Subject: 100 W servo motor with holding brake

Hello,

We sell motion parts online to builders of small robots and packing machines. We need our own flat AC servo motor with a holding brake and a built-in 13-bit incremental encoder, 20,000 a year. Our cost aim is about 70 dollars each, leads included.

It must give 100 W: 0.318 N m continuous, 0.955 N m peak, and run up to 5,000 rpm. Our drive supplies 200 V three-phase, 0.89 A continuous and 2.8 A peak. The shaft carries 78 N sideways, 20 mm from the mounting face, and 49 N along its axis (5 kg hung on it). With power off the brake must hold 0.4 N m with at most 2 degrees of free play. It gets 24 V, 10% either way, and at most 0.3 A.

It fits the usual 60 mm square servo flange: pilot 50 h7, 3 mm high; four M5 screws on a 70 mm circle, tightened from behind with a straight key; plain shaft 8 h6, ending 25 mm from the face. Behind the face we have 105 mm. The body stays within 61 mm square, except that cables may leave on one side, with nothing rigid beyond 65 mm from the axis. Mass is at most 1.1 kg.

Machines get hosed and dusty, so we want IP67 except at the shaft opening and the plugs. Air reaches 40 °C; on a 250 x 250 x 6 mm aluminium plate the case should stay under 90 °C at rated load.

Leads are at least 600 mm long, with a three-way power plug, a two-way brake plug, an M4 earth ring and a six-way IEEE 1394-type encoder plug.

Motors travel by parcel. One must survive a 0.8 m drop in its carton, and on a returned motor we want to replace the encoder or its lead without scrapping the rest.

Regards,
Product manager, motion parts

The designer's answer:

**What the shaft and the case must bear**

The sideways load acts 23.5 mm ahead of the middle of the front bearing, and the bearings stand 64 mm apart. The front one therefore takes 78 x 87.5 / 64 = 107 N and the rear one 29 N. Thrust is 49 N either way. For the parcel drop I assume 100 g at the rotor; at about 0.15 kg that is some 150 N along the shaft, and it must not reach the encoder. The case has to lead the winding's heat to the flange and leave a straight path for the key behind each M5 screw.

**Short and wide, not long and slim**

Torque grows with the square of the rotor's diameter and with its length. I choose a 28.6 mm stator bore and a 14 mm stack, which gives a body 91 mm long. A 20 mm bore would turn with less inertia, but needs 14 x (28.6 / 20)² = 28.6 mm of stack. The body would then be 105.6 mm long, over the limit.

The stator has 12 teeth and the rotor 8 poles. Each tooth is stamped separately, so it can be wound in the open with 145 turns of 0.315 mm wire before the ring is closed. I estimate 0.40 N m per ampere: 0.36 N m at 0.89 A and 1.1 N m at 2.8 A. At 5,000 rpm that constant means about 121 V between phases, which leaves room under 200 V. The copper loses 3 x 0.89² x 6.7 = 16 W cold, about 20 W hot.

The rotor carries one neodymium ring magnet, skewed by 15 degrees against cogging and wrapped in glass tape. There is 0.33 mm of air over the tape's lap.

**Keeping the shaft where the encoder needs it**

The front bearing is a 6000, located both ways. The shaft's collar and a circlip hold its inner ring; the bracket's lip and a screwed keeper plate hold its outer ring. A bearing held by the preload spring alone would be cheaper, but a 150 N knock exceeds the spring's 62 N and would drive the rotor toward the encoder.

The rear bearing is a 608 that floats on a wave washer. Its 62 N exceeds the 49 N of inward thrust, so the front bearing stays against its lip, unless tolerances widen the washer's gap by 0.25 mm; they have to be summed. The shaft is C45. Its weakest section is the step to 8 mm, where bending gives 78 x 16.5 / 50 = 26 MPa. Even a notch factor of 4 makes only 104 MPa, against about 250 for fatigue in bending.

**A brake that lives on 0.3 A**

Springs close the brake and a coil opens it, so it holds when power fails. Six springs of 9.3 N press an armature and a friction disc against a fixed plate. Two faces at 17.2 mm mean radius, with a friction of 0.3, hold 2 x 0.3 x 56 x 0.0172 = 0.58 N m. A single face would need 78 N of spring just to reach 0.4 N m, and the coil would have less in hand as the disc wears.

The coil has 1,260 turns and 96 ohms, so it draws 0.25 A. Hot and at 21.6 V it still gives about 209 ampere-turns. I estimate 125 N of pull at a gap of 0.18 mm, to be tested.

The gap is 0.15 mm. It is what three 6.15 mm spacers leave over the 2.6 mm armature and the 3.4 mm disc. Each is finished to 0.01 mm, so nobody adjusts anything. The disc slides on an 18 mm square hub with 0.12 mm of play, or 0.9 degree; the armature's guides add 0.3.

**8,192 steps without a second set of bearings**

An enclosed encoder with its own bearings and coupling would not rely on the motor's bearings, but the cost aim rules it out. Instead a glass disc with 2,048 lines sits on the motor shaft, and each line is counted fourfold. The sensor's gap is 0.6 mm and it bears 0.3 mm of error. Between the front bearing's lip and the disc lie 78 mm, over which aluminium outgrows steel by about 0.05 mm for 60 °C of warming.

At 5,000 rpm there are 683,000 edges a second, so a hardware timer in the controller counts them, not software.

**Five sections, four seals**

A single tube would have fewer joints, but the brake would have to be built blind inside it. I split the body into front bracket, stator frame, intermediate bracket, brake housing and encoder cover. Four M3 x 65 screws tie the first four together; four more hold the cover.

Each seam has a spigot with a 50 x 1 O-ring in a groove. The ring is squeezed 20%, and a 20 degree cone leads it in. Sealant would be cheaper, but a returned motor could not be opened cleanly.

The corners are hollowed from the flange to the rear end. The walls stand at least 5.5 mm from each M5 screw's axis, which clears an 8.5 mm head and its key.

**Making 20,000 a year**

The brackets, housing and cover are die-cast A380, with their fitting faces, most of their holes and the lead's slot machined. Milling them from bar would cost far more metal and time. Castings need draft, even walls and cored lobes.

The frame has one section from end to end, so it is cut from a 6063 extrusion and bored. It is shrunk over the stator with 0.09 mm of interference; about 0.04 mm is left at 100 °C.

Laminations, keeper, armature and brake plate are stamped. The brake hub is sintered, which gives its square and its flat in one stroke. Insulators, encoder base, lamp holder and cable outlets are moulded in glass-filled PBT. Bearings, magnet, code disc, gland, plugs and screws are bought.

**Two leads on one side**

The power lead carries phases, earth and brake wires. An M12 gland anchors its jacket, and a rubber flange seals its outlet to the body. The encoder lead enters the cover through a squeezed rubber grommet. Both jackets are over 700 mm long, and they are coiled and tied for the parcel.

**Order of assembly, and getting back in**

The rotor, with front bearing, keeper and front bracket, goes into a nest flange down. The potted stator is guided over it. The intermediate bracket follows, and the phase plug is reached through a window in its web. The brake is built on that bracket in the open. Then come the rear bearing, housing and tie screws. The encoder goes on last: with it running, its disc is turned to the magnets' angle and locked by two set screws, and the cover closes it.

For service, four screws free the cover, and a loop in the encoder's cores lets it lift far enough to pull their plug.

**Check against the brief**

- Flange, pilot, screws, key and shaft: pilot 49.99 x 3 mm, 5.5 mm holes on a 70 mm circle, 5.5 mm of room for a 4.25 mm head radius, shaft 7.995 mm ending at 25 mm: met.
- Torque and 5,000 rpm on the given drive: to be tested.
- 78 N and 49 N on the shaft: met, with 104 MPa of 250 at the weakest step, lip and keeper against the thrust, and some 20,000 hours at 5,000 rpm for the front bearing under 107 N across and 62 + 49 = 111 N along.
- 13-bit encoder: met in its line count; the boards' circuits and the controller's firmware are still to be worked out and tested.
- Brake: 0.58 N m by calculation, to be tested, as it rests on a friction of 0.3. Release at 21.6 V: to be tested. Current 0.275 A at 26.4 V, against 0.3 A: met only from 88 ohms up, which the coil's order must set for a cold start. Free play 1.2 degrees, against 2: met.
- Length 91 mm of 105, body 60.1 mm square of 61 with its paint: met. The gland ends 55 mm from the axis, of 65: met.
- Mass: 0.9 kg is the design figure and my fuller estimate, without the cables, is 0.96 kg. The limit of 1.1 kg leaves 0.14 kg for the cables, whose mass must be worked out. To be weighed with the leads on.
- IP67: to be tested. The shaft opening has no lip seal, so a motor mounted shaft up needs a shield.
- Case temperature: about 80 °C estimated, to be tested.
- Carton drop: to be tested, once the carton is designed.
- Leads and plugs: over 700 mm, against 600, with all four ends: met.
- Replacing the encoder or its lead: met, but a new disc must be aligned with the encoder running.
- Cost: not costed; parts and labour must be priced against the 70 dollars before release. The bearingless encoder, the castings, the extruded frame and the stampings serve it.

Weak spots: only 0.8 mm of wall stands round the tie screws' heads, which stays open until casting and drilling errors are added up. The power lead's inner plug lies behind the brake, whose hub is bonded to the shaft, so that lead is not a quick repair.

design.py (build123d, millimetres) builds the pieces and their assembly, and ends with product, the parts list, where each made piece names the folder of its shop programs. Its other words: bodies: what moves as one, the first standing still; joins: how the copies of a body hold; joints: a tree, each at 0 in the pose drawn; after: joints that move first; stops: copies that meet at the end of a range; springs: their two ends; cables: drawn only; order: each copy with the way it comes from, and how far; show: about six seconds of the product at work; in_place: wound, tied or threaded where it sits; carries: the load of its use; yearly: how many are made in a year; spec: the ratings, loads, sizes and flows of such a product; drives: what moves each axis; tools: tool points with their payload. Part 1 of 3:

FILE: design.py
"""Flat 100 W AC servo motor with a holding brake and a 13-bit encoder, standing on its cover with the shaft up."""

from functools import cache
from math import cos, hypot, radians, sin, tan

from build123d import *


# ---- Body: five sections, from the floor up
SQUARE, FLAT, EDGE_R, HOLLOW_R = 60, 38.5, 2.5, 5
COVER_L, HOUSING_L, MID_L, FRAME_L, FRONT_L = 19.5, 28.5, 8, 26, 9
Z_HOUSING = COVER_L
Z_MID = Z_HOUSING + HOUSING_L
Z_FRAME = Z_MID + MID_L
Z_FRONT = Z_FRAME + FRAME_L
Z_FACE = Z_FRONT + FRONT_L
SEAM = 0.3  # chamfer at each seam
PRY_W, PRY_H, PRY_DEPTH = 6, 1, 1.5
DRAFT = 0.7  # of the castings' sides
CORE_DRAFT, STOCK, LEAD = 2, 0.5, 0.3

# Mounting face of the 60 mm servo flange: pilot 50 h7, four holes for M5 on a 70 circle, shaft 8 h6
FLANGE_T, FLANGE_R, PILOT_D, PILOT_H = 6, 5, 49.99, 3
MOUNT_CIRCLE, MOUNT_HOLE = 70, 5.5
OUTPUT_D, OUTPUT_L = 7.995, 25
EDGE_BREAK = 0.3  # on the cut edges of the mounting face and the pilot

# Spigots, each with a 50 x 1 O-ring in a groove, stretched 3% and squeezed 20%. The seat leads it in by a cone
# whose mouth is wider than the ring; tie and cover screws pass outside them
BORE, SPIGOT_D, SPIGOT_ID, SPIGOT_L = 53, 52.96, 49, 4
CORD, SEAL_GROOVE_D, SEAL_GROOVE_W, SEAL_AT, SEAL_LEAD_L, SEAL_LEAD_ANGLE = 1, 51.4, 1.4, 1.9, 1, 20
SEAT_L = SPIGOT_L + 0.4
# Four M3 tie screws, through four of the eight lobes; the lobes are cored out. A head has more play in its counterbore
# than the shank in its hole, and 0.8 of wall stands round it
TIE_R, TIE_ANGLE, TIE_L, TIE_HOLE, TIE_SINK_D, TIE_SINK, LOBE_CORE = 29.8, 60, 65, 3.4, 6, 3.2, 4
COVER_SCREW, COVER_SCREW_L, RECESS_R, RECESS_H, COVER_EDGE_R, COVER_FLOOR = (16, -26), 20, 3.6, 5, 1.2, 2
CAST_EDGE_R = 0.8

# ---- Bearings 6000 and 608: bore, inner ring, outside, width. The wave washer's 62 N hold the front one
# against its lip under the rated 49 N of thrust, so that the code disc keeps its gap
FRONT_BEARING, REAR_BEARING = (10, 15.1, 26, 8), (8, 12.5, 22, 7)
Z_FRONT_BEARING, Z_REAR_BEARING = 83.5, 20
FRONT_BOSS_D, FRONT_WEB, FRONT_RELIEF_D, FRONT_RELIEF_L, FRONT_HOLE = 32, 3, 19, 1.3, 10.6
FACE_RECESS_ID, FACE_RECESS_OD, FACE_RECESS_DEPTH, FACE_RECESS_FLARE = 31, 45, 2, 0.3
KEEPER_OD, KEEPER_ID, KEEPER_T, KEEPER_R, KEEPER_BOSS_D, KEEPER_SINK_D = 46, 22, 2.5, 18, 7, 6.72
REAR_BOSS_D, REAR_HOLE, WAVE_GAP, WAVE_T, Z_FLOOR, HOUSING_WALL = 27, 16, 1.6, 0.3, 24, 3.5
CLIP_GROOVE_D, CLIP_GROOVE_W, CLIP_T = 9.6, 1.1, 1  # DIN 471 for a 10 shaft

# ---- Stator: 12 teeth, 145 turns of 0.315 wire on each, 6.7 ohm a phase, 0.40 N m/A
TEETH, TURNS, WIRE, SHEET, SHEETS, Z_STACK = 12, 145, 0.315, 0.5, 28, 61.3
STACK = SHEET * SHEETS
Z_MIDDLE = Z_STACK + STACK / 2
STATOR_D, STATOR_BORE = BORE + 0.09, 28.6  # 0.04 of the shrink fit is left at 100 C
TOOTH_W, TIP_ANGLE, TIP_X, TIP_W, BACK_X, TONGUE_R, TONGUE_AT = 4, 13, 15.4, 6.6, 23.2, 0.6, 25.2
# Half-sheared pegs lock each sheet into the next, so that the die gives finished packs
LOCK_D, LOCK_H, TOOTH_LOCKS, CORE_LOCK_R = 1.5, 0.25, [(17.5, 0), (21, 0)], 8.7
# The stack stops on a ledge in the frame, whose ribs clock it between the insulators' feet
LEDGE_D, LEDGE_RIB_W, LEDGE_RIB_R, FOOT_R, FOOT_H = 51.4, 2, 24.4, 25.4, 0.8
# One film lines each side of a tooth from end to end and stands out past both, for 2 of creepage before potting
LINER, LINER_OVER, INNER_FLAP_Y, OUTER_FLAP_Y = 0.25, 1.75, 3.9, 5.9
CAP_FROM, CAP_TO, BRIDGE_H, POST_H, CHEEK_H, CAP_HOLE, CAP_HOLE_X, CAP_PEG_L = 14.5, 24, 2, 3.5, 4.8, 1.5, 24.6, 1.5
COIL_FROM, COIL_KNEE, COIL_TO, COIL_INNER_T, COIL_OUTER_T = 16.1, 19.6, 22.8, 1.85, 2.8
# The winder wraps the start and finish of a coil round two pins, which then carry and locate the connection board
TAILS, PIN_D, PIN_L, PIN_DEPTH, WRAP_D, WRAP_L = [(15.3, -1.2), (15.3, 1.2)], 0.5, 4.5, 1.9, 1.2, 0.9
RING_BOARD_OD, RING_BOARD_ID, RING_BOARD_T, TAIL_HOLE, PHASE_HOLE, PHASE_Y, PHASE_PITCH = 47, 19.6, 1, 0.8, 1, 11.3, 3.5
Z_RING_BOARD = Z_STACK - CHEEK_H - RING_BOARD_T
RESIN_D, RESIN_COVER, BOARD_COVER = 48.4, 0.4, 0.8

# ---- Rotor: a ring magnet whose 8 poles are skewed by one period of the cogging. Its wrap is drawn as thick as
# it is over the lap, and leaves 0.33 of air there
POLES, SKEW, CORE_D, CORE_BORE = 8, 15, 22.6, 12
MAGNET_ID, MAGNET_OD, TAPE_T, TAPE_LAYERS, GLUE = 22.7, 27.6, 0.05, 3, 0.02

# ---- Intermediate bracket: its web carries the brake, and a window in it lets a finger reach the phase plug
Z_YOKE, WEB_T, WEB_HOLE, COLLAR_D, COLLAR_H, WINDOW_W, WINDOW_Y, WINDOW_R = 46, 2, 12.4, 17, 5, 26, 10.5, 23.9
YOKE_BOSS_D, YOKE_BOSS_H = 6.6, 4.5
EARTH_AT, EARTH_ANGLE, EARTH_BOSS_D, EARTH_BOSS_H = (-18, 2), 270, 7, 3.2
LUG_T, LUG_REACH, LOCK_WASHER = 0.8, 9, (7, 3.2, 0.5)
Z_EARTH = Z_YOKE + WEB_T + EARTH_BOSS_H

# ---- Brake: 6 springs, 56 N in all, on 2 faces at 17.2 mean radius with a friction of 0.3, hold 0.58 N m.
YOKE_D, YOKE_L, YOKE_BORE, YOKE_FLAT, GROOVE_ID, GROOVE_OD, GROOVE_L = 49, 11, 13, 21, 25, 39, 8.2
BRAKE_R, BRAKE_ANGLES, LEAD_SLOT_X, LEAD_SLOT_W, LEAD_SLOT_L = 21.75, (30, 150, 270), 6.5, 4, 7
SPRINGS, SPRING_R, SPRING_D, SPRING_WIRE, SPRING_COILS, SPRING_FREE, POCKET_D, POCKET_L = 6, 9.4, 3.6, 0.5, 7, 10.2, 4, 7
# Armature, disc and spacers are each finished to 0.01 in thickness, so that any set gives the gap within 0.03
BRAKE_GAP, ARMATURE_T, ARMATURE_ID, PLATE_T, PLATE_ID = 0.15, 2.6, 14, 2, 29
DISC_D, DISC_T, RUBBING_ID, DISC_RELIEF = 37.4, 3.4, 31.4, 0.4
SPACER_D, SPACER_ID, GUIDE_W, PLATE_SCREW_L = 5, 2.7, 5.1, 25
# The square's play gives 0.9 degree of backlash, and the armature's guides 0.3
HUB_SQUARE, HUB_CORNER_R, HUB_L, HUB_BORE, HUB_FLAT, HUB_PLAY, HUB_LEAD = 18, 1.5, 4.5, 10, 4.4, 0.12, 0.6
POTTING, H_COIL_SOCKET, COIL_PITCH, COIL_TAIL_L = 0.3, 6, 2, 2.4
H_ARMATURE = YOKE_L + BRAKE_GAP
H_DISC = H_ARMATURE + ARMATURE_T
H_PLATE = H_DISC + DISC_T
H_HUB = H_DISC + 0.35
SPACER_L = H_PLATE - YOKE_L
# Keyed plugs inside the motor: width, thickness and length, then width, height and depth of their sockets
PHASE_PLUG, PHASE_SOCKET = (10.2, 3, 8.5), (12.2, 5.4, 7.5)
COIL_PLUG, COIL_SOCKET = (4.4, 2, 6.5), (5.8, 3, 6.5)
SOCKET_BACK, TAIL_INSET = 2, 0.9

# ---- Encoder: 2048 lines, counted fourfold by the quadrature timer of the main board's controller.
# Its heights run from its seat toward the cover
Z_ENCODER = 17.5
BASE_D, BASE_T, BASE_HOLE, BASE_R, BASE_ANGLES, HOLDER_R = 48.6, 1.5, 13, 16.5, (90, 210, 330), 21.6
POST_D, BASE_SEAT_D = 6.4, 49.4
# The disc is centred by its tracks, within the play of its pilot, before its glue cures
TRACK_R, CODE_D, CODE_BORE, CODE_T, CODE_PLAY = 14.5, 33.2, 13, 1, 0.1
# A phased-array sensor under collimated light needs no mask, and bears 0.3 of error in its gap
SENSOR_H, SENSOR_GAP, PEG_D, PEG_AT = 0.9, 0.6, 1.5, (5, -11.2)
DETECTOR_W, DETECTOR_FROM, DETECTOR_TO, DETECTOR_T = 13.6, 9.3, 23.6, 1.2
H_CODE = BASE_T + DETECTOR_T + SENSOR_H + SENSOR_GAP
RING_ID, RING_OD, HOLDER_L, HOLDER_BOSS_D, LAMP_BOSS_D, LAMP_ARM_W = 39, 41.6, 9.4, 4.8, 7.8, 3
MAIN_D, MAIN_T, MAIN_FLAT = 49, 1, 20.8
LINK_NETS = ("+5V", "LED", "A", "B", "Z", "W", "V", "U", "GND")
LINK_R, LINK_PINS, LINK_PITCH, LINK_HOLE, LAMP_PITCH, LAMP_HOLE = 22.4, len(LINK_NETS), 1.27, 0.65, 2.54, 0.8
LINK_W, LINK_SOCKET_H, LINK_PIN = 2.1, 4.4, 0.4
LAMP_D, LAMP_L, LAMP_FLANGE_D, LAMP_FLANGE_T, LAMP_SEAT_L = 4.7, 5, 5.4, 0.4, 4  # TO-46 can with a lens
LAMP_LIFT = 0.25  # it is soldered on a shim, so that its metal base stands clear of the board's lands
SOCKET_Y, SOCKET = 15.8, (6.1, 5.4, 3)  # Molex Pico-Clasp, 4 ways
# The disc's hub stops on the shaft's shoulder. With the encoder running, a key through either window of the
# lamp holder turns it to the magnets' angle and locks its two set screws
DISC_HUB_L, DISC_NECK_D, DISC_FLANGE_D, DISC_FLANGE_T, H_DISC_HUB, STUB_D, STUB_L = 9, 11, 17, 1.8, 1, 6, 8.5
H_SET_SCREW, SET_SCREW_L, SET_SCREW_ANGLES, KEY_WINDOW_W, KEY_WINDOW_L = 7.6, 3, (45, 135), 7, 5.2
H_MAIN = BASE_T + HOLDER_L

# ---- Shaft: diameter and upper end of each step, from the rear; the bearing seats are k5
Z_SHAFT = Z_ENCODER - H_DISC_HUB - STUB_L
SHOULDER_PROUD = 0.5  # a pulley that is pushed home stays clear of the bracket
SHAFT_STEPS = {
    "stub": (STUB_D - 0.01, Z_SHAFT + STUB_L),
    "rear journal": (REAR_BEARING[0] + 0.005, Z_REAR_BEARING + REAR_BEARING[3]),
    "hub seat": (HUB_BORE - 0.06, Z_YOKE - H_HUB),  # with a flat, and bonded: a press fit would split the sintered hub
    "core neck": (11.8, Z_STACK - 1),
    "core seat": (CORE_BORE + 0.04, Z_STACK + STACK),  # knurled
    "collar": (13.6, Z_FRONT_BEARING),
    "front journal": (FRONT_BEARING[0] + 0.005, Z_FACE + PILOT_H + SHOULDER_PROUD),
    "output": (OUTPUT_D, Z_FACE + OUTPUT_L),
}
SHAFT_L = Z_FACE + OUTPUT_L - Z_SHAFT
SHAFT_FLAT, TIP_CHAMFER, CENTRE_D = HUB_FLAT - 0.03, 0.5, 2.4

# ---- Cable outlets on the far side. Each lead comes ready made, with its outlet strung on it: its inner plugs pass the hole in the body
POWER_D, SIGNAL_D, EAR_R = 7, 6, 3.5
# Power: an M12 x 1.5 gland anchors the jacket. Its base squeezes the grommet's flange on the bracket, and the grommet's collar lines the slot
Z_POWER, POWER_PITCH, POWER_BOSS_D, POWER_L, POWER_EAR_T = Z_MID + MID_L / 2, 22, 16.4, 11, 4
LEAD_SLOT, LEAD_WAY, POWER_FLANGE, POWER_FLANGE_T, POWER_SEAT, POWER_COLLAR_L, POWER_WALL = (13.6, 4.6), (11.6, 2.6), (16.4, 7.2), 3, 2.3, 4.6, 7.5
POWER_ROOM = (16.9, 8.7)  # the seat leaves the flange room to bulge
GLAND_THREAD, GLAND_PITCH, GLAND_THREAD_L, GLAND_HEX, GLAND_BODY_L, GLAND_NECK_L, GLAND_NUT_L, GLAND_DOME_L = 12, 1.5, 5.5, 15, 2.5, 1.5, 5, 5
# Encoder: two screws squeeze the grommet 14% lengthwise into a seat that it overfills by 3%, so that it is driven onto the jacket
Z_SIGNAL, SIGNAL_PITCH, SIGNAL_BOSS_D, SIGNAL_L, SIGNAL_EAR_T = 8, 21, 14, 7.6, 2.5
SIGNAL_SEAT, SIGNAL_GROMMET_L, SIGNAL_COLLAR_L, SIGNAL_WALL, SIGNAL_HOLE = 6, 7, 3.6, 6.5, 7
GROMMET_GRIP, GROMMET_WALL, GROMMET_ROOM, GROMMET_FLOOR, GROMMET_HOLE = 0.3, 2.3, 2.4, 1.5, 4.1
LABEL, Z_LABEL = (30, 14, 0.2), 72

# Threads: pitch, tap drill and clearance hole. Every screw but the earth's is set with thread locker
THREADS = {2: (0.4, 1.6, 2.4), 2.5: (0.45, 2.05, 2.9), 3: (0.5, 2.5, 3.4)}
# Blind threads: size, tapped depth, drilled depth
TIE_THREAD, COVER_THREAD, KEEPER_THREAD, HOLDER_THREAD = (3, 6.6, 7.4), (2.5, 6.4, 7.3), (3, 6.3, 7.1), (2, 4.8, 5.5)
POWER_THREAD, SIGNAL_THREAD = (2.5, 5.8, 6.6), (2.5, 4.2, 5)

UP = (Align.CENTER, Align.CENTER, Align.MIN)
DOWN = (Align.CENTER, Align.CENTER, Align.MAX)


def polar(r, angle):
    return r * cos(radians(angle)), r * sin(radians(angle))


def lean(height, angle):
    return height * tan(radians(angle))


def on_each(holes, z, flipped=False):
    return [Location((x, y, z), (180 * flipped, 0, 0)) for x, y in holes]


def quarters(x, y):
    return [(x, y), (-y, x), (-x, -y), (y, -x)]


ENCODER = Location((0, 0, Z_ENCODER), (0, 180, 0))
BRAKE = Location((0, 0, Z_YOKE), (0, 180, 0))
PHASE_PLACE = Pos(0, PHASE_Y, Z_POWER)
COIL_PLACE = Plane((-LEAD_SLOT_X, YOKE_FLAT + COIL_SOCKET[1] / 2, Z_YOKE - H_COIL_SOCKET), (0, 0, -1), (0, -1, 0)).location
POWER_PLACE = Location((0, SQUARE / 2, Z_POWER), (-90, 0, 0))
SIGNAL_PLACE = Location((0, SQUARE / 2 - lean(COVER_L + STOCK - Z_SIGNAL, DRAFT), Z_SIGNAL), (-90 - DRAFT, 0, 0))  # square on the cover's drafted side
TIE_HOLES = quarters(*polar(TIE_R, TIE_ANGLE))
COVER_HOLES = quarters(*COVER_SCREW)
MOUNT_HOLES = quarters(*polar(MOUNT_CIRCLE / 2, 45))
KEEPER_HOLES = [polar(KEEPER_R, a) for a in (90, 210, 330)]
BRAKE_HOLES = [polar(BRAKE_R, a) for a in BRAKE_ANGLES]
SPRING_HOLES = [polar(SPRING_R, 360 * k / SPRINGS) for k in range(SPRINGS)]
BASE_HOLES = [polar(BASE_R, a) for a in BASE_ANGLES]
HOLDER_HOLES = [(HOLDER_R, 0), (-HOLDER_R, 0)]
PEG_HOLES = [PEG_AT, (-PEG_AT[0], PEG_AT[1])]
LINK_HOLES = [((k - (LINK_PINS - 1) / 2) * LINK_PITCH, -LINK_R) for k in range(LINK_PINS)]
LAMP_HOLES = [(-LAMP_PITCH / 2, -TRACK_R), (LAMP_PITCH / 2, -TRACK_R)]
TOOTH_ANGLES = [360 * k / TEETH for k in range(TEETH)]
TAIL_HOLES = [[(x * cos(radians(a)) - y * sin(radians(a)), x * sin(radians(a)) + y * cos(radians(a))) for x, y in TAILS] for a in TOOTH_ANGLES]
PHASE_HOLES = [(k * PHASE_PITCH, PHASE_Y) for k in (1, 0, -1)]
CORE_LOCKS = quarters(CORE_LOCK_R, 0)
COIL_TAILS = [(LEAD_SLOT_X, H_COIL_SOCKET + way * COIL_PITCH / 2) for way in (-1, 1)]


# ---------------------------------------------------------------- shared sketches and features
def half_section(*points):
    """A face to revolve about Z, through points (r, z) or (r, z, corner radius)."""
    with BuildSketch(Plane.XZ) as section:
        Polygon(*[p[:2] for p in points], align=None)
        for r, z, radius in (p for p in points if len(p) == 3):
            fillet(section.vertices().sort_by_distance((r, z, 0))[0], radius)
    return section.sketch


def annulus(outside, inside, z=0):
    with BuildSketch(Plane.XY.offset(z)) as ring:
        Circle(outside / 2)
        Circle(inside / 2, mode=Mode.SUBTRACT)
    return ring.sketch


def discs(places, d, z):
    with BuildSketch(Plane.XY.offset(z)) as spots:
        with Locations(*places):
            Circle(d / 2)
    return spots.sketch


def downward(sketch):
    """Its faces turned over, to be extruded down with draft."""
    return [-face for face in sketch.faces()]


def body_outline(z):
    """Four flats, with the corners hollowed for the key of the flange screws."""
    with BuildSketch(Plane.XY.offset(z)) as outline:
        Rectangle(SQUARE, FLAT)
        Rectangle(FLAT, SQUARE)
        fillet([v for v in outline.vertices() if abs(abs(v.X) - abs(v.Y)) < 0.01], HOLLOW_R)
        fillet([v for v in outline.vertices() if max(abs(v.X), abs(v.Y)) > SQUARE / 2 - 0.01], EDGE_R)
    return outline.sketch


def tapped_hole(size, tapped, drilled, point=140):
    """A blind thread down from z = 0."""
    core = THREADS[size][1] / 2
    tip = drilled + core / tan(radians(point / 2))
    with BuildPart() as hole:
        revolve(half_section((0, 0), (size / 2, 0), (size / 2, -tapped), (core, -tapped), (core, -drilled), (0, -tip)), Axis.Z)
    return hole.part


def spigot_line(face, way):
    """The turned line (r, z) of a spigot that stands on a face, from its end to its root; way is 1 upward."""
    r, end = SPIGOT_D / 2, face + way * SPIGOT_L
    return [(r - LEAD, end), (r, end - way * LEAD), (r, face)]


def seat_line(face, way, depth=SEAT_L):
    """The turned line (r, z) of the seat for a spigot and its O-ring, from the face inward; way is 1 if it opens upward."""
    r = BORE / 2
    return [(r + lean(SEAL_LEAD_L, SEAL_LEAD_ANGLE), face), (r, face - way * SEAL_LEAD_L), (r, face - way * depth)]


def spigot_cut(face, way):
    """What the lathe takes off a face and its spigot, with the O-ring's groove."""
    end, inside, line = face + way * SPIGOT_L, SPIGOT_ID / 2 - 1, spigot_line(face, way)
    far, near = (face + way * (SEAL_AT + side * SEAL_GROOVE_W / 2) for side in (1, -1))
    groove = [(SPIGOT_D / 2, far), (SEAL_GROOVE_D / 2, far), (SEAL_GROOVE_D / 2, near), (SPIGOT_D / 2, near)]
    return half_section((inside, end + way), (inside, end), *line[:2], *groove, line[2], (SQUARE, face), (SQUARE, end + way))


def seat_cut(face, way):
    """What the lathe takes off a face and its seat."""
    line = seat_line(face, way)
    return half_section((SQUARE, face + way), (SQUARE, face), *line, (SPIGOT_ID / 2, line[-1][1]), (SPIGOT_ID / 2, face + way))


def raw_spigot(face, way):
    root, end, r = face + way * STOCK, face + way * (SPIGOT_L + STOCK), BORE / 2 + STOCK
    return half_section((0, root), (r, root), (r - lean(SPIGOT_L, CORE_DRAFT), end), (0, end))


# ---------------------------------------------------------------- body
FRONT_SEAT_Z = Z_FRONT_BEARING - Z_FRONT
FRONT_LIP_Z = FRONT_SEAT_Z + FRONT_BEARING[3]
FRONT_TOP = FRONT_L + PILOT_H
FRONT_BORE_LINE = [
    (FRONT_BEARING[2] / 2 + LEAD, FRONT_SEAT_Z), (FRONT_BEARING[2] / 2, FRONT_SEAT_Z + LEAD), (FRONT_BEARING[2] / 2, FRONT_LIP_Z),
    (FRONT_RELIEF_D / 2, FRONT_LIP_Z), (FRONT_RELIEF_D / 2, FRONT_LIP_Z + FRONT_RELIEF_L), (FRONT_HOLE / 2, FRONT_LIP_Z + FRONT_RELIEF_L), (FRONT_HOLE / 2, FRONT_TOP + 1)]
PILOT_LINE = [(PILOT_D / 2 - LEAD, FRONT_TOP), (PILOT_D / 2, FRONT_TOP - LEAD), (PILOT_D / 2, FRONT_L)]
KEEPER_SEAT_R = KEEPER_OD / 2 + 0.4
FACED_FLARE = FACE_RECESS_FLARE * FACE_RECESS_DEPTH / (FACE_RECESS_DEPTH + STOCK)
RECESS_MOUTH = (FACE_RECESS_ID / 2 - FACED_FLARE, FACE_RECESS_OD / 2 + FACED_FLARE)


@cache
def front_bracket_casting():
    parting, top, end = FRONT_L + STOCK, FRONT_TOP + STOCK, -SPIGOT_L - STOCK
    floor, boss_end = FRONT_TOP - FACE_RECESS_DEPTH, FRONT_SEAT_Z - STOCK
    web, seat, relief = floor - FRONT_WEB, FRONT_BEARING[2] / 2 - STOCK, FRONT_RELIEF_D / 2 - STOCK
    with BuildPart() as casting:
        with BuildSketch(-Plane.XY.offset(parting)):
            RectangleRounded(SQUARE, SQUARE, FLANGE_R)
        extrude(amount=FLANGE_T + STOCK, taper=DRAFT)
        fillet(casting.faces().sort_by(Axis.Z)[0].edges(), CAST_EDGE_R)
        extrude(downward(body_outline(parting)), parting + STOCK, taper=DRAFT)
        extrude(discs([(0, 0)], PILOT_D + 2 * STOCK, parting), PILOT_H, taper=CORE_DRAFT)
        revolve(raw_spigot(0, -1), Axis.Z)
        # Recess in the pilot, and the room round the bearing's boss
        revolve(half_section(
            (FACE_RECESS_ID / 2 - FACE_RECESS_FLARE, top), (FACE_RECESS_ID / 2, floor, 0.5),
            (FACE_RECESS_OD / 2, floor, 0.5), (FACE_RECESS_OD / 2 + FACE_RECESS_FLARE, top)), Axis.Z, mode=Mode.SUBTRACT)
        revolve(half_section(
            (0, end), (SPIGOT_ID / 2, end), (SPIGOT_ID / 2 - 0.4, web, 1), (FRONT_BOSS_D / 2 + 0.3, web, 1), (FRONT_BOSS_D / 2, boss_end),
            (seat, boss_end), (seat - 0.3, FRONT_LIP_Z - STOCK, 0.8), (relief, FRONT_LIP_Z - STOCK), (relief - 0.1, FRONT_LIP_Z + FRONT_RELIEF_L - STOCK),
            (FRONT_HOLE / 2 - STOCK, FRONT_LIP_Z + FRONT_RELIEF_L - STOCK), (FRONT_HOLE / 2 - STOCK - 0.1, top), (0, top)), Axis.Z, mode=Mode.SUBTRACT)
        extrude(downward(discs(KEEPER_HOLES, KEEPER_BOSS_D + 0.5, floor - 1)), floor - 1 - boss_end, taper=CORE_DRAFT)
        extrude(discs(COVER_HOLES, LOBE_CORE, -STOCK), web + STOCK, taper=CORE_DRAFT, mode=Mode.SUBTRACT)
        # A pry notch in the middle of each flat
        with BuildSketch(Plane.XY.offset(-STOCK)):
            with PolarLocations(SQUARE / 2, 4):
                RectangleRounded(2 * PRY_DEPTH, PRY_W + 0.2, 0.6)
        extrude(amount=PRY_H + STOCK, taper=2 * CORE_DRAFT, mode=Mode.SUBTRACT)
    return casting.part


def make_front_bracket():
    with BuildPart() as bracket:
        add(front_bracket_casting())
        revolve(spigot_cut(0, -1), Axis.Z, mode=Mode.SUBTRACT)
        revolve(half_section((0, 0), (KEEPER_SEAT_R, 0), (KEEPER_SEAT_R, FRONT_SEAT_Z), *FRONT_BORE_LINE, (0, FRONT_TOP + 1)), Axis.Z, mode=Mode.SUBTRACT)
        revolve(half_section((0, FRONT_TOP + 1), (0, FRONT_TOP), *PILOT_LINE, (SQUARE, FRONT_L), (SQUARE, FRONT_TOP + 1)), Axis.Z, mode=Mode.SUBTRACT)
        with Locations(*MOUNT_HOLES):
            Hole(MOUNT_HOLE / 2)
        # Broken edges: the flange's rim and holes, the shaft's hole, and the mouth of the recess
        on_face, on_pilot = (bracket.edges().filter_by_position(Axis.Z, z - 0.01, z + 0.01) for z in (FRONT_L, FRONT_TOP))
        chamfer([*on_face.sort_by(SortBy.LENGTH)[:-1], on_pilot.sort_by(SortBy.RADIUS)[0]], EDGE_BREAK)
        (inner, outer), over, under = RECESS_MOUTH, FRONT_TOP + EDGE_BREAK, FRONT_TOP - 2 * EDGE_BREAK
        revolve(half_section((inner - 2 * EDGE_BREAK, over), (inner + EDGE_BREAK, under), (outer - EDGE_BREAK, under), (outer + 2 * EDGE_BREAK, over)), Axis.Z, mode=Mode.SUBTRACT)
        with Locations(*on_each(KEEPER_HOLES, FRONT_SEAT_Z, True)):
            add(tapped_hole(*KEEPER_THREAD), mode=Mode.SUBTRACT)
        with Locations(*on_each(TIE_HOLES, 0, True)):
            add(tapped_hole(*TIE_THREAD), mode=Mode.SUBTRACT)
    return bracket.part


LEDGE_Z = Z_STACK + STACK - Z_FRAME


def ledge_ribs():
    with BuildSketch() as ribs:
        with PolarLocations(LEDGE_RIB_R, 4, start_angle=45):
            RectangleRounded(2.5, LEDGE_RIB_W, 0.4, align=(Align.MIN, Align.CENTER))
    return ribs.sketch


def frame_section():
    """The extruded profile."""
    with BuildSketch() as section:
        add(body_outline(0))
        Circle(LEDGE_D / 2, mode=Mode.SUBTRACT)
        add(ledge_ribs())
        with Locations(*TIE_HOLES):
            Circle(TIE_HOLE / 2, mode=Mode.SUBTRACT)
        with Locations(*COVER_HOLES):
            Circle(LOBE_CORE / 2, mode=Mode.SUBTRACT)
    return section.sketch


def make_stator_frame():
    with BuildPart() as frame:
        extrude(frame_section(), FRAME_L)
        ends = frame.faces().filter_by(Plane.XY)
        chamfer([edge for end in ends for edge in end.outer_wire().edges()], SEAM)
        revolve(half_section((0, 0), *seat_line(0, -1, LEDGE_Z), (0, LEDGE_Z)), Axis.Z, mode=Mode.SUBTRACT)
        revolve(half_section((0, FRAME_L), *seat_line(FRAME_L, 1), (0, FRAME_L - SEAT_L)), Axis.Z, mode=Mode.SUBTRACT)
    return frame.part


YOKE_SEAT_Z, YOKE_SEAT_D = Z_YOKE - Z_MID, YOKE_D + 0.1
WEB_Z = YOKE_SEAT_Z + WEB_T
YOKE_SEAT_LINE = [
    (YOKE_SEAT_D / 2 + LEAD, -SPIGOT_L), (YOKE_SEAT_D / 2, LEAD - SPIGOT_L), (YOKE_SEAT_D / 2, YOKE_SEAT_Z),
    (WEB_HOLE / 2, YOKE_SEAT_Z), (WEB_HOLE / 2, WEB_Z + COLLAR_H + 1)]


def web_window(z):
    with BuildSketch(Plane.XY.offset(z)) as window:
        Circle(WINDOW_R)
        with Locations((0, WINDOW_Y)):
            Rectangle(WINDOW_W, WINDOW_R, align=(Align.CENTER, Align.MIN), mode=Mode.INTERSECT)
        fillet(window.vertices(), 2)
    return window.sketch


@cache
def intermediate_bracket_casting():
    parting, top, end, under = MID_L + STOCK, MID_L + SPIGOT_L + STOCK, -SPIGOT_L - STOCK, YOKE_SEAT_Z - STOCK
    hole, pilot = WEB_HOLE / 2 - STOCK, YOKE_SEAT_D / 2 - STOCK
    with BuildPart() as casting:
        extrude(downward(body_outline(parting)), parting + STOCK, taper=DRAFT)
        chamfer(casting.faces().sort_by(Axis.Z)[0].edges(), SEAM + STOCK)
        revolve(raw_spigot(MID_L, 1), Axis.Z)
        revolve(raw_spigot(0, -1), Axis.Z)
        # The web, with a collar that keeps the leads off the shaft
        revolve(half_section(
            (0, top), (SPIGOT_ID / 2 + 0.2, top), (SPIGOT_ID / 2 - 0.2, WEB_Z, 1), (COLLAR_D / 2 + 0.2, WEB_Z, 1), (COLLAR_D / 2, WEB_Z + COLLAR_H), (hole, WEB_Z + COLLAR_H),
            (hole - 0.3, under), (pilot - 0.1, under, 0.5), (pilot, end), (0, end)), Axis.Z, mode=Mode.SUBTRACT)
        extrude(downward(web_window(WEB_Z + 1)), WEB_Z + 1 - under, taper=CORE_DRAFT, mode=Mode.SUBTRACT)
        extrude(discs([EARTH_AT], EARTH_BOSS_D, WEB_Z), EARTH_BOSS_H, taper=CORE_DRAFT)
        extrude(discs(BRAKE_HOLES, YOKE_BOSS_D, WEB_Z), YOKE_BOSS_H, taper=CORE_DRAFT)
        extrude(downward(discs(TIE_HOLES + COVER_HOLES, LOBE_CORE, parting)), parting + STOCK, taper=CORE_DRAFT, mode=Mode.SUBTRACT)
    return casting.part


def make_intermediate_bracket():
    with BuildPart() as bracket:
        add(intermediate_bracket_casting())
        revolve(spigot_cut(MID_L, 1), Axis.Z, mode=Mode.SUBTRACT)
        revolve(spigot_cut(0, -1), Axis.Z, mode=Mode.SUBTRACT)
        revolve(half_section((0, -SPIGOT_L), *YOKE_SEAT_LINE, (0, YOKE_SEAT_LINE[-1][1])), Axis.Z, mode=Mode.SUBTRACT)
        with Locations(EARTH_AT):
            Hole(3 / 2)
        with Locations(*BRAKE_HOLES):
            Hole(2.5 / 2)
        side = Pos(0, 0, -Z_MID) * POWER_PLACE
        with BuildSketch(Plane(side)):
            SlotOverall(*LEAD_SLOT)
        extrude(amount=-POWER_WALL, mode=Mode.SUBTRACT)
        with Locations(side):
            with GridLocations(POWER_PITCH, 0, 2, 1):
                add(tapped_hole(*POWER_THREAD, point=118), mode=Mode.SUBTRACT)
    return bracket.part


FLOOR_Z, BASE_SEAT_Z = Z_FLOOR - Z_HOUSING, Z_ENCODER - Z_HOUSING
REAR_LIP_Z = Z_REAR_BEARING - WAVE_GAP - Z_HOUSING
REAR_BOSS_Z = Z_REAR_BEARING + REAR_BEARING[3] - 0.5 - Z_HOUSING
REAR_BORE_LINE = [
    (REAR_BEARING[2] / 2 + 2 * LEAD, REAR_BOSS_Z), (REAR_BEARING[2] / 2, REAR_BOSS_Z - 2 * LEAD), (REAR_BEARING[2] / 2, REAR_LIP_Z),
    (REAR_HOLE / 2, REAR_LIP_Z), (REAR_HOLE / 2, BASE_SEAT_Z - 1)]


@cache
def brake_housing_casting():
    parting, end = HOUSING_L + STOCK, -SPIGOT_L - STOCK
    wall, posts = BORE / 2 - STOCK, BASE_SEAT_Z - STOCK
    seat, hole = REAR_BEARING[2] / 2 - STOCK, REAR_HOLE / 2 - STOCK
    back, boss = FLOOR_Z - HOUSING_WALL, REAR_BOSS_D / 2
    with BuildPart() as casting:
        extrude(downward(body_outline(parting)), parting + STOCK, taper=DRAFT)
        chamfer(casting.faces().sort_by(Axis.Z)[0].edges(), SEAM + STOCK - 0.2)
        revolve(raw_spigot(0, -1), Axis.Z)
        # The brake's room, which stands clear of it all round, and the boss of the rear bearing
        revolve(half_section(
            (0, parting), (wall, parting), (wall - 0.7, FLOOR_Z, 1), (boss + 0.2, FLOOR_Z, 0.8), (boss, REAR_BOSS_Z + STOCK),
            (seat, REAR_BOSS_Z + STOCK), (seat - 0.3, REAR_LIP_Z + STOCK, 0.8), (hole, REAR_LIP_Z + STOCK), (hole - 0.1, posts),
            (boss, posts), (boss + 0.2, back, 0.8), (SPIGOT_ID / 2 - 0.2, back, 0.5), (SPIGOT_ID / 2, end), (0, end)), Axis.Z, mode=Mode.SUBTRACT)
        # Posts for the encoder
        with BuildSketch(Plane.XY.offset(back + 1)):
            for angle in BASE_ANGLES:
                with Locations(polar(BASE_R - 1.5, angle)):
                    SlotCenterToCenter(3, POST_D, rotation=angle)
            with GridLocations(2 * HOLDER_R + 1.5, 0, 2, 1):
                SlotCenterToCenter(2, POST_D - 1)
        extrude(amount=posts - back - 1, taper=CORE_DRAFT)
        extrude(downward(discs(TIE_HOLES + COVER_HOLES, LOBE_CORE, parting)), 3 * LOBE_CORE, taper=CORE_DRAFT, mode=Mode.SUBTRACT)
    return casting.part


def make_brake_housing():
    with BuildPart() as housing:
        add(brake_housing_casting())
        revolve(seat_cut(HOUSING_L, 1), Axis.Z, mode=Mode.SUBTRACT)
        revolve(half_section((0, REAR_BOSS_Z + 1), (REAR_BOSS_D / 2 + 1, REAR_BOSS_Z + 1), (REAR_BOSS_D / 2 + 1, REAR_BOSS_Z), *REAR_BORE_LINE, (0, BASE_SEAT_Z - 1)), Axis.Z, mode=Mode.SUBTRACT)
        revolve(spigot_cut(0, -1), Axis.Z, mode=Mode.SUBTRACT)
        extrude(discs([(0, 0)], BASE_SEAT_D, BASE_SEAT_Z), -SPIGOT_L, mode=Mode.SUBTRACT)
        with Locations(*TIE_HOLES):
            Hole(TIE_HOLE / 2)
            Cylinder(TIE_SINK_D / 2, TIE_SINK, align=UP, mode=Mode.SUBTRACT)
        with Locations(*on_each(COVER_HOLES, 0, True)):
            add(tapped_hole(*COVER_THREAD), mode=Mode.SUBTRACT)
        with Locations(*BASE_HOLES):
            Hole(2.5 / 2)
        with Locations(*on_each(HOLDER_HOLES, BASE_SEAT_Z, True)):
            add(tapped_hole(*HOLDER_THREAD), mode=Mode.SUBTRACT)
    return housing.part


def cover_back(z):
    """The body's outline, less a screw recess at one end of each flat."""
    with BuildSketch(Plane.XY.offset(z)) as back:
        add(body_outline(0))
        before = back.vertices()
        with PolarLocations(0, 4):
            with Locations((COVER_SCREW[0] - RECESS_R, COVER_SCREW[1] + RECESS_R)):
                RectangleRounded(20, 20, RECESS_R, align=(Align.MIN, Align.MAX), mode=Mode.SUBTRACT)
        fillet([v for v in back.vertices() if max(abs(v.X), abs(v.Y)) > SQUARE / 2 - 0.01 and min(v.distance_to(old) for old in before) > 0.01], COVER_EDGE_R + 0.6)
    return back.sketch


@cache
def encoder_cover_casting():
    parting, wall = COVER_L + STOCK, BORE / 2 - STOCK
    with BuildPart() as casting:
        extrude(downward(body_outline(parting)), parting - RECESS_H, taper=DRAFT)
        fillet(casting.faces().sort_by(Axis.Z)[0].edges(), CAST_EDGE_R)
        extrude(downward(cover_back(parting)), parting, taper=DRAFT)
        fillet(casting.faces().sort_by(Axis.Z)[0].edges(), COVER_EDGE_R)
        revolve(half_section((0, parting), (wall, parting), (wall - 0.65, COVER_FLOOR, 1.5), (0, COVER_FLOOR)), Axis.Z, mode=Mode.SUBTRACT)
        extrude(downward(discs(COVER_HOLES, LOBE_CORE - 0.2, parting)), parting - RECESS_H, taper=1.6, mode=Mode.SUBTRACT)
        extrude(downward(discs(TIE_HOLES, LOBE_CORE, parting)), 3 * LOBE_CORE, taper=CORE_DRAFT, mode=Mode.SUBTRACT)
    return casting.part


def make_encoder_cover():
    with BuildPart() as cover:
        add(encoder_cover_casting())
        revolve(seat_cut(COVER_L, 1), Axis.Z, mode=Mode.SUBTRACT)
        with Locations(SIGNAL_PLACE):
            Cylinder(SIGNAL_HOLE / 2, SIGNAL_WALL, align=DOWN, mode=Mode.SUBTRACT)
            with GridLocations(SIGNAL_PITCH, 0, 2, 1):
                add(tapped_hole(*SIGNAL_THREAD, point=118), mode=Mode.SUBTRACT)
    return cover.part


def make_rating_label():
    with BuildPart() as label:
        with BuildSketch():
            RectangleRounded(*LABEL[:2], 1.5)
        extrude(amount=LABEL[2])
    return label.part


# ---------------------------------------------------------------- stator
def stator_sheet():
    """One tooth with its twelfth of the yoke, along +x; a tongue on one side locks into the next one's groove."""
    half, outer, bore = 180 / TEETH, STATOR_D / 2, STATOR_BORE / 2
    side = [polar(bore, TIP_ANGLE), (TIP_X, TIP_W / 2), (TIP_X, TOOTH_W / 2), (BACK_X, TOOTH_W / 2), (BACK_X, lean(BACK_X, half)), polar(outer, half)]
    with BuildSketch() as sheet:
        with BuildLine():
            Polyline(*side)
            Polyline(*[(x, -y) for x, y in side])
            ThreePointArc(polar(outer, half), (outer, 0), polar(outer, -half))
            ThreePointArc(polar(bore, TIP_ANGLE), (bore, 0), polar(bore, -TIP_ANGLE))
        make_face()
        fillet([v for v in sheet.vertices() if v.X < TIP_X + 0.01 and abs(v.Y) > TOOTH_W / 2 + 0.01], SHEET / 2)
        with Locations(polar(TONGUE_AT, half)):
            Circle(TONGUE_R)
        with Locations(polar(TONGUE_AT, -half)):
            Circle(TONGUE_R, mode=Mode.SUBTRACT)
    return sheet.sketch


def lamination(sheet, locks):
    """Each interlock is a peg above and a pit below."""
    with BuildPart() as stamped:
        extrude(sheet, SHEET)
        extrude(discs(locks, LOCK_D, SHEET), LOCK_H)
        extrude(discs(locks, LOCK_D, 0), LOCK_H, mode=Mode.SUBTRACT)
    return stamped.part


def make_stator_lamination():
    with BuildPart() as segment:
        add(lamination(stator_sheet(), TOOTH_LOCKS))
        with Locations((CAP_HOLE_X, 0)):
            Hole(CAP_HOLE / 2)
    return segment.part


def insulator_body():
    """A bridge for the end turns between a post and a cheek, with a foot on the yoke; z = 0 lies on the end of the stack."""
    beside_rib = lambda x: lean(x, 180 / TEETH) - (LEDGE_RIB_W / 2 + 0.1) / cos(radians(180 / TEETH))
    with BuildPart() as body:
        with BuildSketch(Plane.XZ):
            Polygon((CAP_FROM, 0), (CAP_TO, 0), (CAP_TO - 0.05, CHEEK_H), (COIL_TO + 0.05, CHEEK_H), (COIL_TO, BRIDGE_H),
                    (COIL_FROM, BRIDGE_H), (COIL_FROM - 0.02, POST_H), (CAP_FROM + 0.04, POST_H), align=None)
        extrude(amount=TOOTH_W, both=True)
        with BuildSketch(Plane.YZ):
            Trapezoid(TOOTH_W, CHEEK_H, 90 - DRAFT, align=(Align.CENTER, Align.MIN))
        extrude(amount=FOOT_R, mode=Mode.INTERSECT)
        fillet(body.edges().filter_by(Axis.X).filter_by_position(Axis.Z, BRIDGE_H, BRIDGE_H), 0.5)
        with BuildSketch():
            Polygon(*[(x, way * beside_rib(x)) for x, way in ((BACK_X, -1), (FOOT_R + 1, -1), (FOOT_R + 1, 1), (BACK_X, 1))], align=None)
            Circle(FOOT_R, mode=Mode.INTERSECT)
        extrude(amount=FOOT_H, taper=15)
    return body.part


def make_tooth_insulator():
    """The end cap of a tooth. Its peg enters the pack, and its post takes the terminal pins, which hold by their knurl."""
    with BuildPart() as insulator:
        add(insulator_body())
        extrude(downward(discs([(CAP_HOLE_X, 0)], CAP_HOLE - 0.04, 0)), CAP_PEG_L, taper=4)
        extrude(discs(TOOTH_LOCKS, LOCK_D + 0.2, 0), LOCK_H + 0.1, mode=Mode.SUBTRACT)
        extrude(discs(TAILS, PIN_D, POST_H), -PIN_DEPTH, mode=Mode.SUBTRACT)
    return insulator.part


def liner_section(radius):
    """A channel on the tooth's +y side, folded to that inside radius."""
    flank = TOOTH_W / 2
    with BuildSketch() as section:
        Polygon((TIP_X, INNER_FLAP_Y), (TIP_X, flank), (BACK_X, flank), (BACK_X, OUTER_FLAP_Y), (BACK_X - LINER, OUTER_FLAP_Y),
                (BACK_X - LINER, flank + LINER), (TIP_X + LINER, flank + LINER), (TIP_X + LINER, INNER_FLAP_Y), align=None)
        if radius:
            outside, inside = section.vertices().group_by(Axis.Y)[:2]
            fillet(outside, radius + LINER)
            fillet([v for v in section.vertices() if min(v.distance_to(corner) for corner in inside) < 0.01], radius)
    return section.sketch


def make_slot_liner():
    """z = 0 is the middle of the stack."""
    with BuildPart() as liner:
        extrude(liner_section(LINER), STACK / 2 + LINER_OVER, both=True)
    return liner.part


def make_terminal_pin():
    with BuildPart() as pin:
        Cylinder(PIN_D / 2, PIN_L, align=DOWN)
        chamfer(pin.edges().filter_by(GeomType.CIRCLE), 0.1)
    return pin.part


def coil_envelope():
    """The outside of a coil, which thickens as the slot widens, with its two ends wrapped. z = 0 is the middle of the stack."""
    with BuildPart() as envelope:
        for x, thick in ((COIL_FROM, COIL_INNER_T), (COIL_KNEE, COIL_OUTER_T), (COIL_TO, COIL_OUTER_T)):
            with BuildSketch(Plane.YZ.offset(x)):
                RectangleRounded(TOOTH_W + 2 * (LINER + thick), STACK + 2 * (BRIDGE_H + thick), LINER + thick)
        loft(ruled=True)
        extrude(discs(TAILS, WRAP_D, -STACK / 2 - POST_H), -WRAP_L)
        with Locations(*[(x, y, -STACK / 2 - POST_H) for x, y in TAILS]):
            Box(WRAP_D, WIRE, WIRE, align=(Align.MIN, Align.CENTER, Align.MAX))
    return envelope.part


def make_stator_coil():
    with BuildPart() as coil:
        add(coil_envelope())
        with BuildSketch(Plane.YZ.offset(TIP_X)):
            RectangleRounded(TOOTH_W + 2 * LINER, STACK + 2 * BRIDGE_H, LINER)
        extrude(amount=BACK_X - TIP_X, mode=Mode.SUBTRACT)
        with Locations(*TAILS):
            Hole(PIN_D / 2 + 0.02)
    return coil.part


def make_connection_board():
    with BuildPart() as board:
        extrude(annulus(RING_BOARD_OD, RING_BOARD_ID), RING_BOARD_T)
        with Locations(*[hole for pair in TAIL_HOLES for hole in pair]):
            Hole(TAIL_HOLE / 2)
        with Locations(*PHASE_HOLES):
            Hole(PHASE_HOLE / 2)
    return board.part


def make_stator_resin():
    """Poured under vacuum round the coils and both sides of the board; it leaves room for the spigots. z = 0 is the middle of the stack."""
    bore, slim, hole, half = STATOR_BORE / 2 + 0.1, RESIN_D / 2, RING_BOARD_ID / 2 - RESIN_COVER, STACK / 2
    end, ledge, board = half + CHEEK_H, Z_FRONT - SEAT_L - Z_MIDDLE, Z_RING_BOARD - Z_MIDDLE
    with BuildPart() as tooth:
        add(coil_envelope())
        extrude(stator_sheet(), half, both=True)
        for z, flip in ((half, 0), (-half, 180)):
            with Locations(Location((0, 0, z), (flip, 0, 0))):
                add(insulator_body())
            with Locations(Rot(flip, 0, 0)):
                add(extrude(liner_section(0), half + LINER_OVER, both=True, mode=Mode.PRIVATE))
        extrude(discs(TAILS, PIN_D, -half - POST_H), PIN_DEPTH - PIN_L)
    with BuildPart() as resin:
        revolve(half_section(
            (hole, board - BOARD_COVER), (slim, board - BOARD_COVER), (slim, -half - FOOT_H), (BORE / 2, -half - FOOT_H), (BORE / 2, 0), (LEDGE_D / 2, 0), (LEDGE_D / 2, ledge),
            (slim, ledge), (slim, end + RESIN_COVER), (bore, end + RESIN_COVER), (bore, BOARD_COVER - end), (hole, BOARD_COVER - end)), Axis.Z)
        with BuildSketch():
            Circle(BORE / 2 + 1)
            RegularPolygon(BACK_X, TEETH, major_radius=False, rotation=180 / TEETH, mode=Mode.SUBTRACT)
        extrude(amount=half, both=True, mode=Mode.SUBTRACT)
        extrude(ledge_ribs(), ledge, mode=Mode.SUBTRACT)
        extrude(annulus(RING_BOARD_OD, RING_BOARD_ID, board), RING_BOARD_T, mode=Mode.SUBTRACT)
        extrude(discs(PHASE_HOLES, PHASE_HOLE, board - BOARD_COVER), BOARD_COVER + RING_BOARD_T + RESIN_COVER, mode=Mode.SUBTRACT)
        with PolarLocations(0, TEETH):
            add(tooth.part, mode=Mode.SUBTRACT)
    return resin.part

# ---------------------------------------------------------------- rotor
def shaft_line():
    """The shaft's outline (r, z) from the rear end to the tip, with a lead-in on each step."""
    steps = [(d / 2, top - Z_SHAFT) for d, top in SHAFT_STEPS.values()]
    line = [(steps[0][0] - LEAD, 0), (steps[0][0], LEAD)]
    for (r, z), (after, _) in zip(steps, steps[1:]):
        if abs(after - r) < LEAD:
            line += [(r, z - 0.5), (after, z)]
        elif after > r:
            line += [(r, z), (after - LEAD, z), (after, z + LEAD)]
        else:
            line += [(r, z - LEAD), (r - LEAD, z), (after, z)]
    return line + [(OUTPUT_D / 2, SHAFT_L - TIP_CHAMFER), (OUTPUT_D / 2 - TIP_CHAMFER, SHAFT_L)]


Z_CLIP = Z_FRONT_BEARING + FRONT_BEARING[3]
CENTRE_L = CENTRE_D / 2 / tan(radians(30))


def make_shaft():
    with BuildPart() as shaft:
        revolve(half_section((0, CENTRE_L), (CENTRE_D / 2, 0), *shaft_line(), (CENTRE_D / 2, SHAFT_L), (0, SHAFT_L - CENTRE_L)), Axis.Z)
        # Circlip groove, and the flat that drives the brake's hub
        extrude(annulus(12, CLIP_GROOVE_D, Z_CLIP - Z_SHAFT), CLIP_GROOVE_W, mode=Mode.SUBTRACT)
        with Locations((SHAFT_FLAT, 0, SHAFT_STEPS["hub seat"][1] - Z_SHAFT)):
            Box(HUB_BORE, HUB_BORE, HUB_L + 1, align=(Align.MIN, Align.CENTER, Align.MAX), mode=Mode.SUBTRACT)
    return shaft.part


def make_rotor_lamination():
    return lamination(annulus(CORE_D, CORE_BORE), CORE_LOCKS)


def make_magnet():
    with BuildPart() as magnet:
        extrude(annulus(MAGNET_OD, MAGNET_ID), STACK)
        chamfer(magnet.edges().filter_by(GeomType.CIRCLE), LEAD)
    return magnet.part


def make_magnet_wrap():
    inside = MAGNET_OD + 2 * GLUE
    with BuildPart() as wrap:
        extrude(annulus(inside + 2 * TAPE_LAYERS * TAPE_T, inside), STACK)
    return wrap.part


def make_bearing_keeper():
    with BuildPart() as keeper:
        extrude(annulus(KEEPER_OD, KEEPER_ID), KEEPER_T)
        with Locations(*on_each(KEEPER_HOLES, 0, True)):
            CounterSinkHole(THREADS[3][2] / 2, KEEPER_SINK_D / 2, counter_sink_angle=90)
    return keeper.part


# ---------------------------------------------------------------- brake
YOKE_LINE = [(YOKE_D / 2 - LEAD, 0), (YOKE_D / 2, LEAD), (YOKE_D / 2, YOKE_L)]
H_GROOVE = YOKE_L - GROOVE_L


def lead_slot(z):
    """The way of the coil's ends, from the groove out to the flat."""
    with BuildSketch(Plane.XY.offset(z)) as slot:
        with Locations((LEAD_SLOT_X, YOKE_FLAT)):
            Rectangle(LEAD_SLOT_W, YOKE_FLAT - GROOVE_ID / 2, align=(Align.CENTER, Align.MAX))
    return slot.sketch


def coil_ends(d, gap, length):
    """On the two tails of the coil's socket, from gap inside the flat."""
    with BuildPart() as ends:
        with BuildSketch(Plane.XZ.offset(gap - YOKE_FLAT)):
            with Locations(*COIL_TAILS):
                Circle(d / 2)
        extrude(amount=length)
    return ends.part


def make_brake_yoke():
    with BuildPart() as yoke:
        revolve(half_section((YOKE_BORE / 2, 0), *YOKE_LINE, (YOKE_BORE / 2, YOKE_L)), Axis.Z)
        extrude(annulus(GROOVE_OD, GROOVE_ID, YOKE_L), -GROOVE_L, mode=Mode.SUBTRACT)
        extrude(discs(SPRING_HOLES, POCKET_D, YOKE_L), -POCKET_L, mode=Mode.SUBTRACT)
        with Locations(*BRAKE_HOLES):
            Hole(SPACER_ID / 2)
        # A flat carries the coil's socket and lets its pair of wires pass
        with Locations((0, YOKE_FLAT)):
            Box(YOKE_D, YOKE_D, YOKE_L, align=(Align.CENTER, Align.MIN, Align.MIN), mode=Mode.SUBTRACT)
        extrude(lead_slot(YOKE_L), -LEAD_SLOT_L, mode=Mode.SUBTRACT)
    return yoke.part


def make_brake_coil():
    with BuildPart() as coil:
        extrude(annulus(GROOVE_OD - 2 * POTTING, GROOVE_ID + 2 * POTTING, H_GROOVE), GROOVE_L - 2 * POTTING)
        fillet(coil.edges().filter_by(GeomType.CIRCLE), 0.4)
        # Its ends are wrapped round the tails
        add(coil_ends(WRAP_D, POTTING, COIL_TAIL_L + 1))
        add(coil_ends(PIN_D + 0.04, 0, COIL_TAIL_L), mode=Mode.SUBTRACT)
    return coil.part


def make_brake_resin():
    """It beds the coil against both walls of the groove, fills the slot and skins them over, a little under the poles."""
    with BuildPart() as resin:
        extrude(annulus(GROOVE_OD, GROOVE_ID, H_GROOVE), GROOVE_L - POTTING)
        extrude(lead_slot(YOKE_L - POTTING), POTTING - LEAD_SLOT_L)
        extrude(annulus(GROOVE_OD - 2 * POTTING, GROOVE_ID + 2 * POTTING, H_GROOVE), GROOVE_L - 2 * POTTING, mode=Mode.SUBTRACT)
        add(coil_ends(WRAP_D, POTTING, COIL_TAIL_L + 1), mode=Mode.SUBTRACT)
        add(coil_ends(PIN_D, 0, COIL_TAIL_L), mode=Mode.SUBTRACT)
    return resin.part


def make_brake_spring():
    with BuildPart() as spring:
        extrude(annulus(SPRING_D, SPRING_D - 2 * SPRING_WIRE), POCKET_L + BRAKE_GAP)
    return spring.part


def make_armature():
    """Its three guides slide on the spacers."""
    with BuildPart() as armature:
        with BuildSketch() as sheet:
            Circle(YOKE_D / 2)
            for angle in BRAKE_ANGLES:
                with Locations(polar(BRAKE_R + 2.5, angle)):
                    SlotCenterToCenter(5, GUIDE_W, rotation=angle, mode=Mode.SUBTRACT)
            fillet([v for v in sheet.vertices() if abs(hypot(v.X, v.Y) - YOKE_D / 2) < 0.01 and abs(v.Y) > 0.01], 1.2)
            Circle(ARMATURE_ID / 2, mode=Mode.SUBTRACT)
        extrude(amount=ARMATURE_T)
    return armature.part


def make_brake_plate():
    with BuildPart() as plate:
        extrude(annulus(YOKE_D, PLATE_ID), PLATE_T)
        with Locations(*BRAKE_HOLES):
            Hole(SPACER_ID / 2)
    return plate.part


def make_brake_spacer():
    with BuildPart() as spacer:
        extrude(annulus(SPACER_D, SPACER_ID), SPACER_L)
    return spacer.part


def hub_square(play=0.0, z=0):
    with BuildSketch(Plane.XY.offset(z)) as square:
        RectangleRounded(HUB_SQUARE + play, HUB_SQUARE + play, HUB_CORNER_R + play / 2)
    return square.sketch


def brake_disc_moulding(stock):
    """One piece of friction compound, relieved so that only its rim rubs; stock is left on that for facing."""
    rim, low, high = RUBBING_ID / 2, DISC_RELIEF, DISC_T - DISC_RELIEF
    with BuildPart() as disc:
        revolve(half_section(
            (0, low), (rim - DISC_RELIEF, low), (rim + stock, -stock), (DISC_D / 2, -stock),
            (DISC_D / 2, DISC_T + stock), (rim + stock, DISC_T + stock), (rim - DISC_RELIEF, high), (0, high)), Axis.Z)
        extrude(hub_square(HUB_PLAY), DISC_T, mode=Mode.SUBTRACT)
        chamfer([edge for z in (low, high) for edge in disc.edges().filter_by_position(Axis.Z, z - 0.01, z + 0.01) if not edge.is_closed], LEAD)
    return disc.part


def make_brake_disc():
    return brake_disc_moulding(0)


def hub_bore():
    with BuildSketch() as bore:
        Circle(HUB_BORE / 2)
        with Locations((-HUB_FLAT, 0)):
            Rectangle(HUB_BORE, HUB_BORE, align=(Align.MAX, Align.CENTER), mode=Mode.SUBTRACT)
    return bore.sketch


def make_brake_hub():
    """Its rear end is chamfered to find the disc; a land beside the chamfer spares the punch."""
    with BuildPart() as hub:
        extrude(hub_square(), HUB_L - HUB_LEAD)
        extrude(hub_square(-0.3, HUB_L - HUB_LEAD), HUB_LEAD, taper=45)
        extrude(hub_bore(), HUB_L, mode=Mode.SUBTRACT)
    return hub.part


# ---------------------------------------------------------------- encoder
def make_encoder_base():
    with BuildPart() as base:
        extrude(annulus(BASE_D, BASE_HOLE), BASE_T)
        # A collar centres it in the housing; a broken rim centres and clocks the lamp holder
        extrude(annulus(REAR_HOLE - 0.1, BASE_HOLE), -1)
        with BuildSketch(Plane.XY.offset(BASE_T)):
            Circle(RING_OD / 2 + 1.4)
            Circle(RING_OD / 2 + 0.1, mode=Mode.SUBTRACT)
            Rectangle(BASE_D, HOLDER_BOSS_D + 0.4, mode=Mode.SUBTRACT)
            Rectangle(DETECTOR_W + 0.4, BASE_D, align=(Align.CENTER, Align.MAX), mode=Mode.SUBTRACT)
        extrude(amount=1)
        # Two pegs locate the detector board
        extrude(discs(PEG_HOLES, PEG_D, BASE_T), DETECTOR_T)
        chamfer(base.edges().group_by(Axis.Z)[-1], 0.2)
        with Locations(*BASE_HOLES):
            Hole(THREADS[2.5][2] / 2)
        with Locations(*HOLDER_HOLES):
            Hole(THREADS[2][2] / 2)
        with Locations((0, -LINK_R + 1.2)):
            Box(DETECTOR_W - 1.6, 4, 10, align=(Align.CENTER, Align.MAX, Align.CENTER), mode=Mode.SUBTRACT)
    return base.part


def make_detector_board():
    with BuildPart() as board:
        with BuildSketch():
            with Locations((0, -(DETECTOR_FROM + DETECTOR_TO) / 2)):
                RectangleRounded(DETECTOR_W, DETECTOR_TO - DETECTOR_FROM, 1)
        extrude(amount=DETECTOR_T)
        with Locations(*PEG_HOLES):
            Hole(PEG_D / 2 + 0.05)
        with Locations(*LINK_HOLES):
            Hole(LINK_HOLE / 2)
    return board.part


def make_code_disc():
    with BuildPart() as disc:
        extrude(annulus(CODE_D, CODE_BORE), CODE_T)
    return disc.part


DISC_SEAT_Z = H_CODE - H_DISC_HUB
DISC_HUB_D = CODE_BORE - CODE_PLAY
DISC_HUB_FRONT = [(DISC_NECK_D / 2 - LEAD, 0), (DISC_NECK_D / 2, LEAD), (DISC_NECK_D / 2, DISC_SEAT_Z - DISC_FLANGE_T), (DISC_FLANGE_D / 2, DISC_SEAT_Z - DISC_FLANGE_T)]
DISC_HUB_BACK = [(DISC_HUB_D / 2 - LEAD, DISC_HUB_L), (DISC_HUB_D / 2, DISC_HUB_L - LEAD), (DISC_HUB_D / 2, DISC_SEAT_Z), (DISC_FLANGE_D / 2, DISC_SEAT_Z)]
DISC_HUB_BORE = [(STUB_D / 2 + LEAD, 0), (STUB_D / 2, LEAD), (STUB_D / 2, DISC_HUB_L)]
SET_SCREW_Z = H_SET_SCREW - H_DISC_HUB


def make_disc_hub():
    with BuildPart() as hub:
        revolve(half_section(*DISC_HUB_FRONT, *DISC_HUB_BACK[::-1], *DISC_HUB_BORE[::-1]), Axis.Z)
        with Locations(*[Rot(0, 0, a) * Location((0, 0, SET_SCREW_Z), (0, 90, 0)) for a in SET_SCREW_ANGLES]):
            Cylinder(2.5 / 2, DISC_HUB_D, align=UP, mode=Mode.SUBTRACT)
    return hub.part


def key_windows():
    """Two notches in the ring, on the board's side of the code disc."""
    with BuildPart() as windows:
        with BuildSketch(Plane.XY.offset(HOLDER_L)):
            for angle in SET_SCREW_ANGLES:
                with Locations(polar(RING_ID / 2, angle)):
                    Rectangle(5, KEY_WINDOW_W, rotation=angle)
        extrude(amount=-KEY_WINDOW_L, taper=3)
    return windows.part
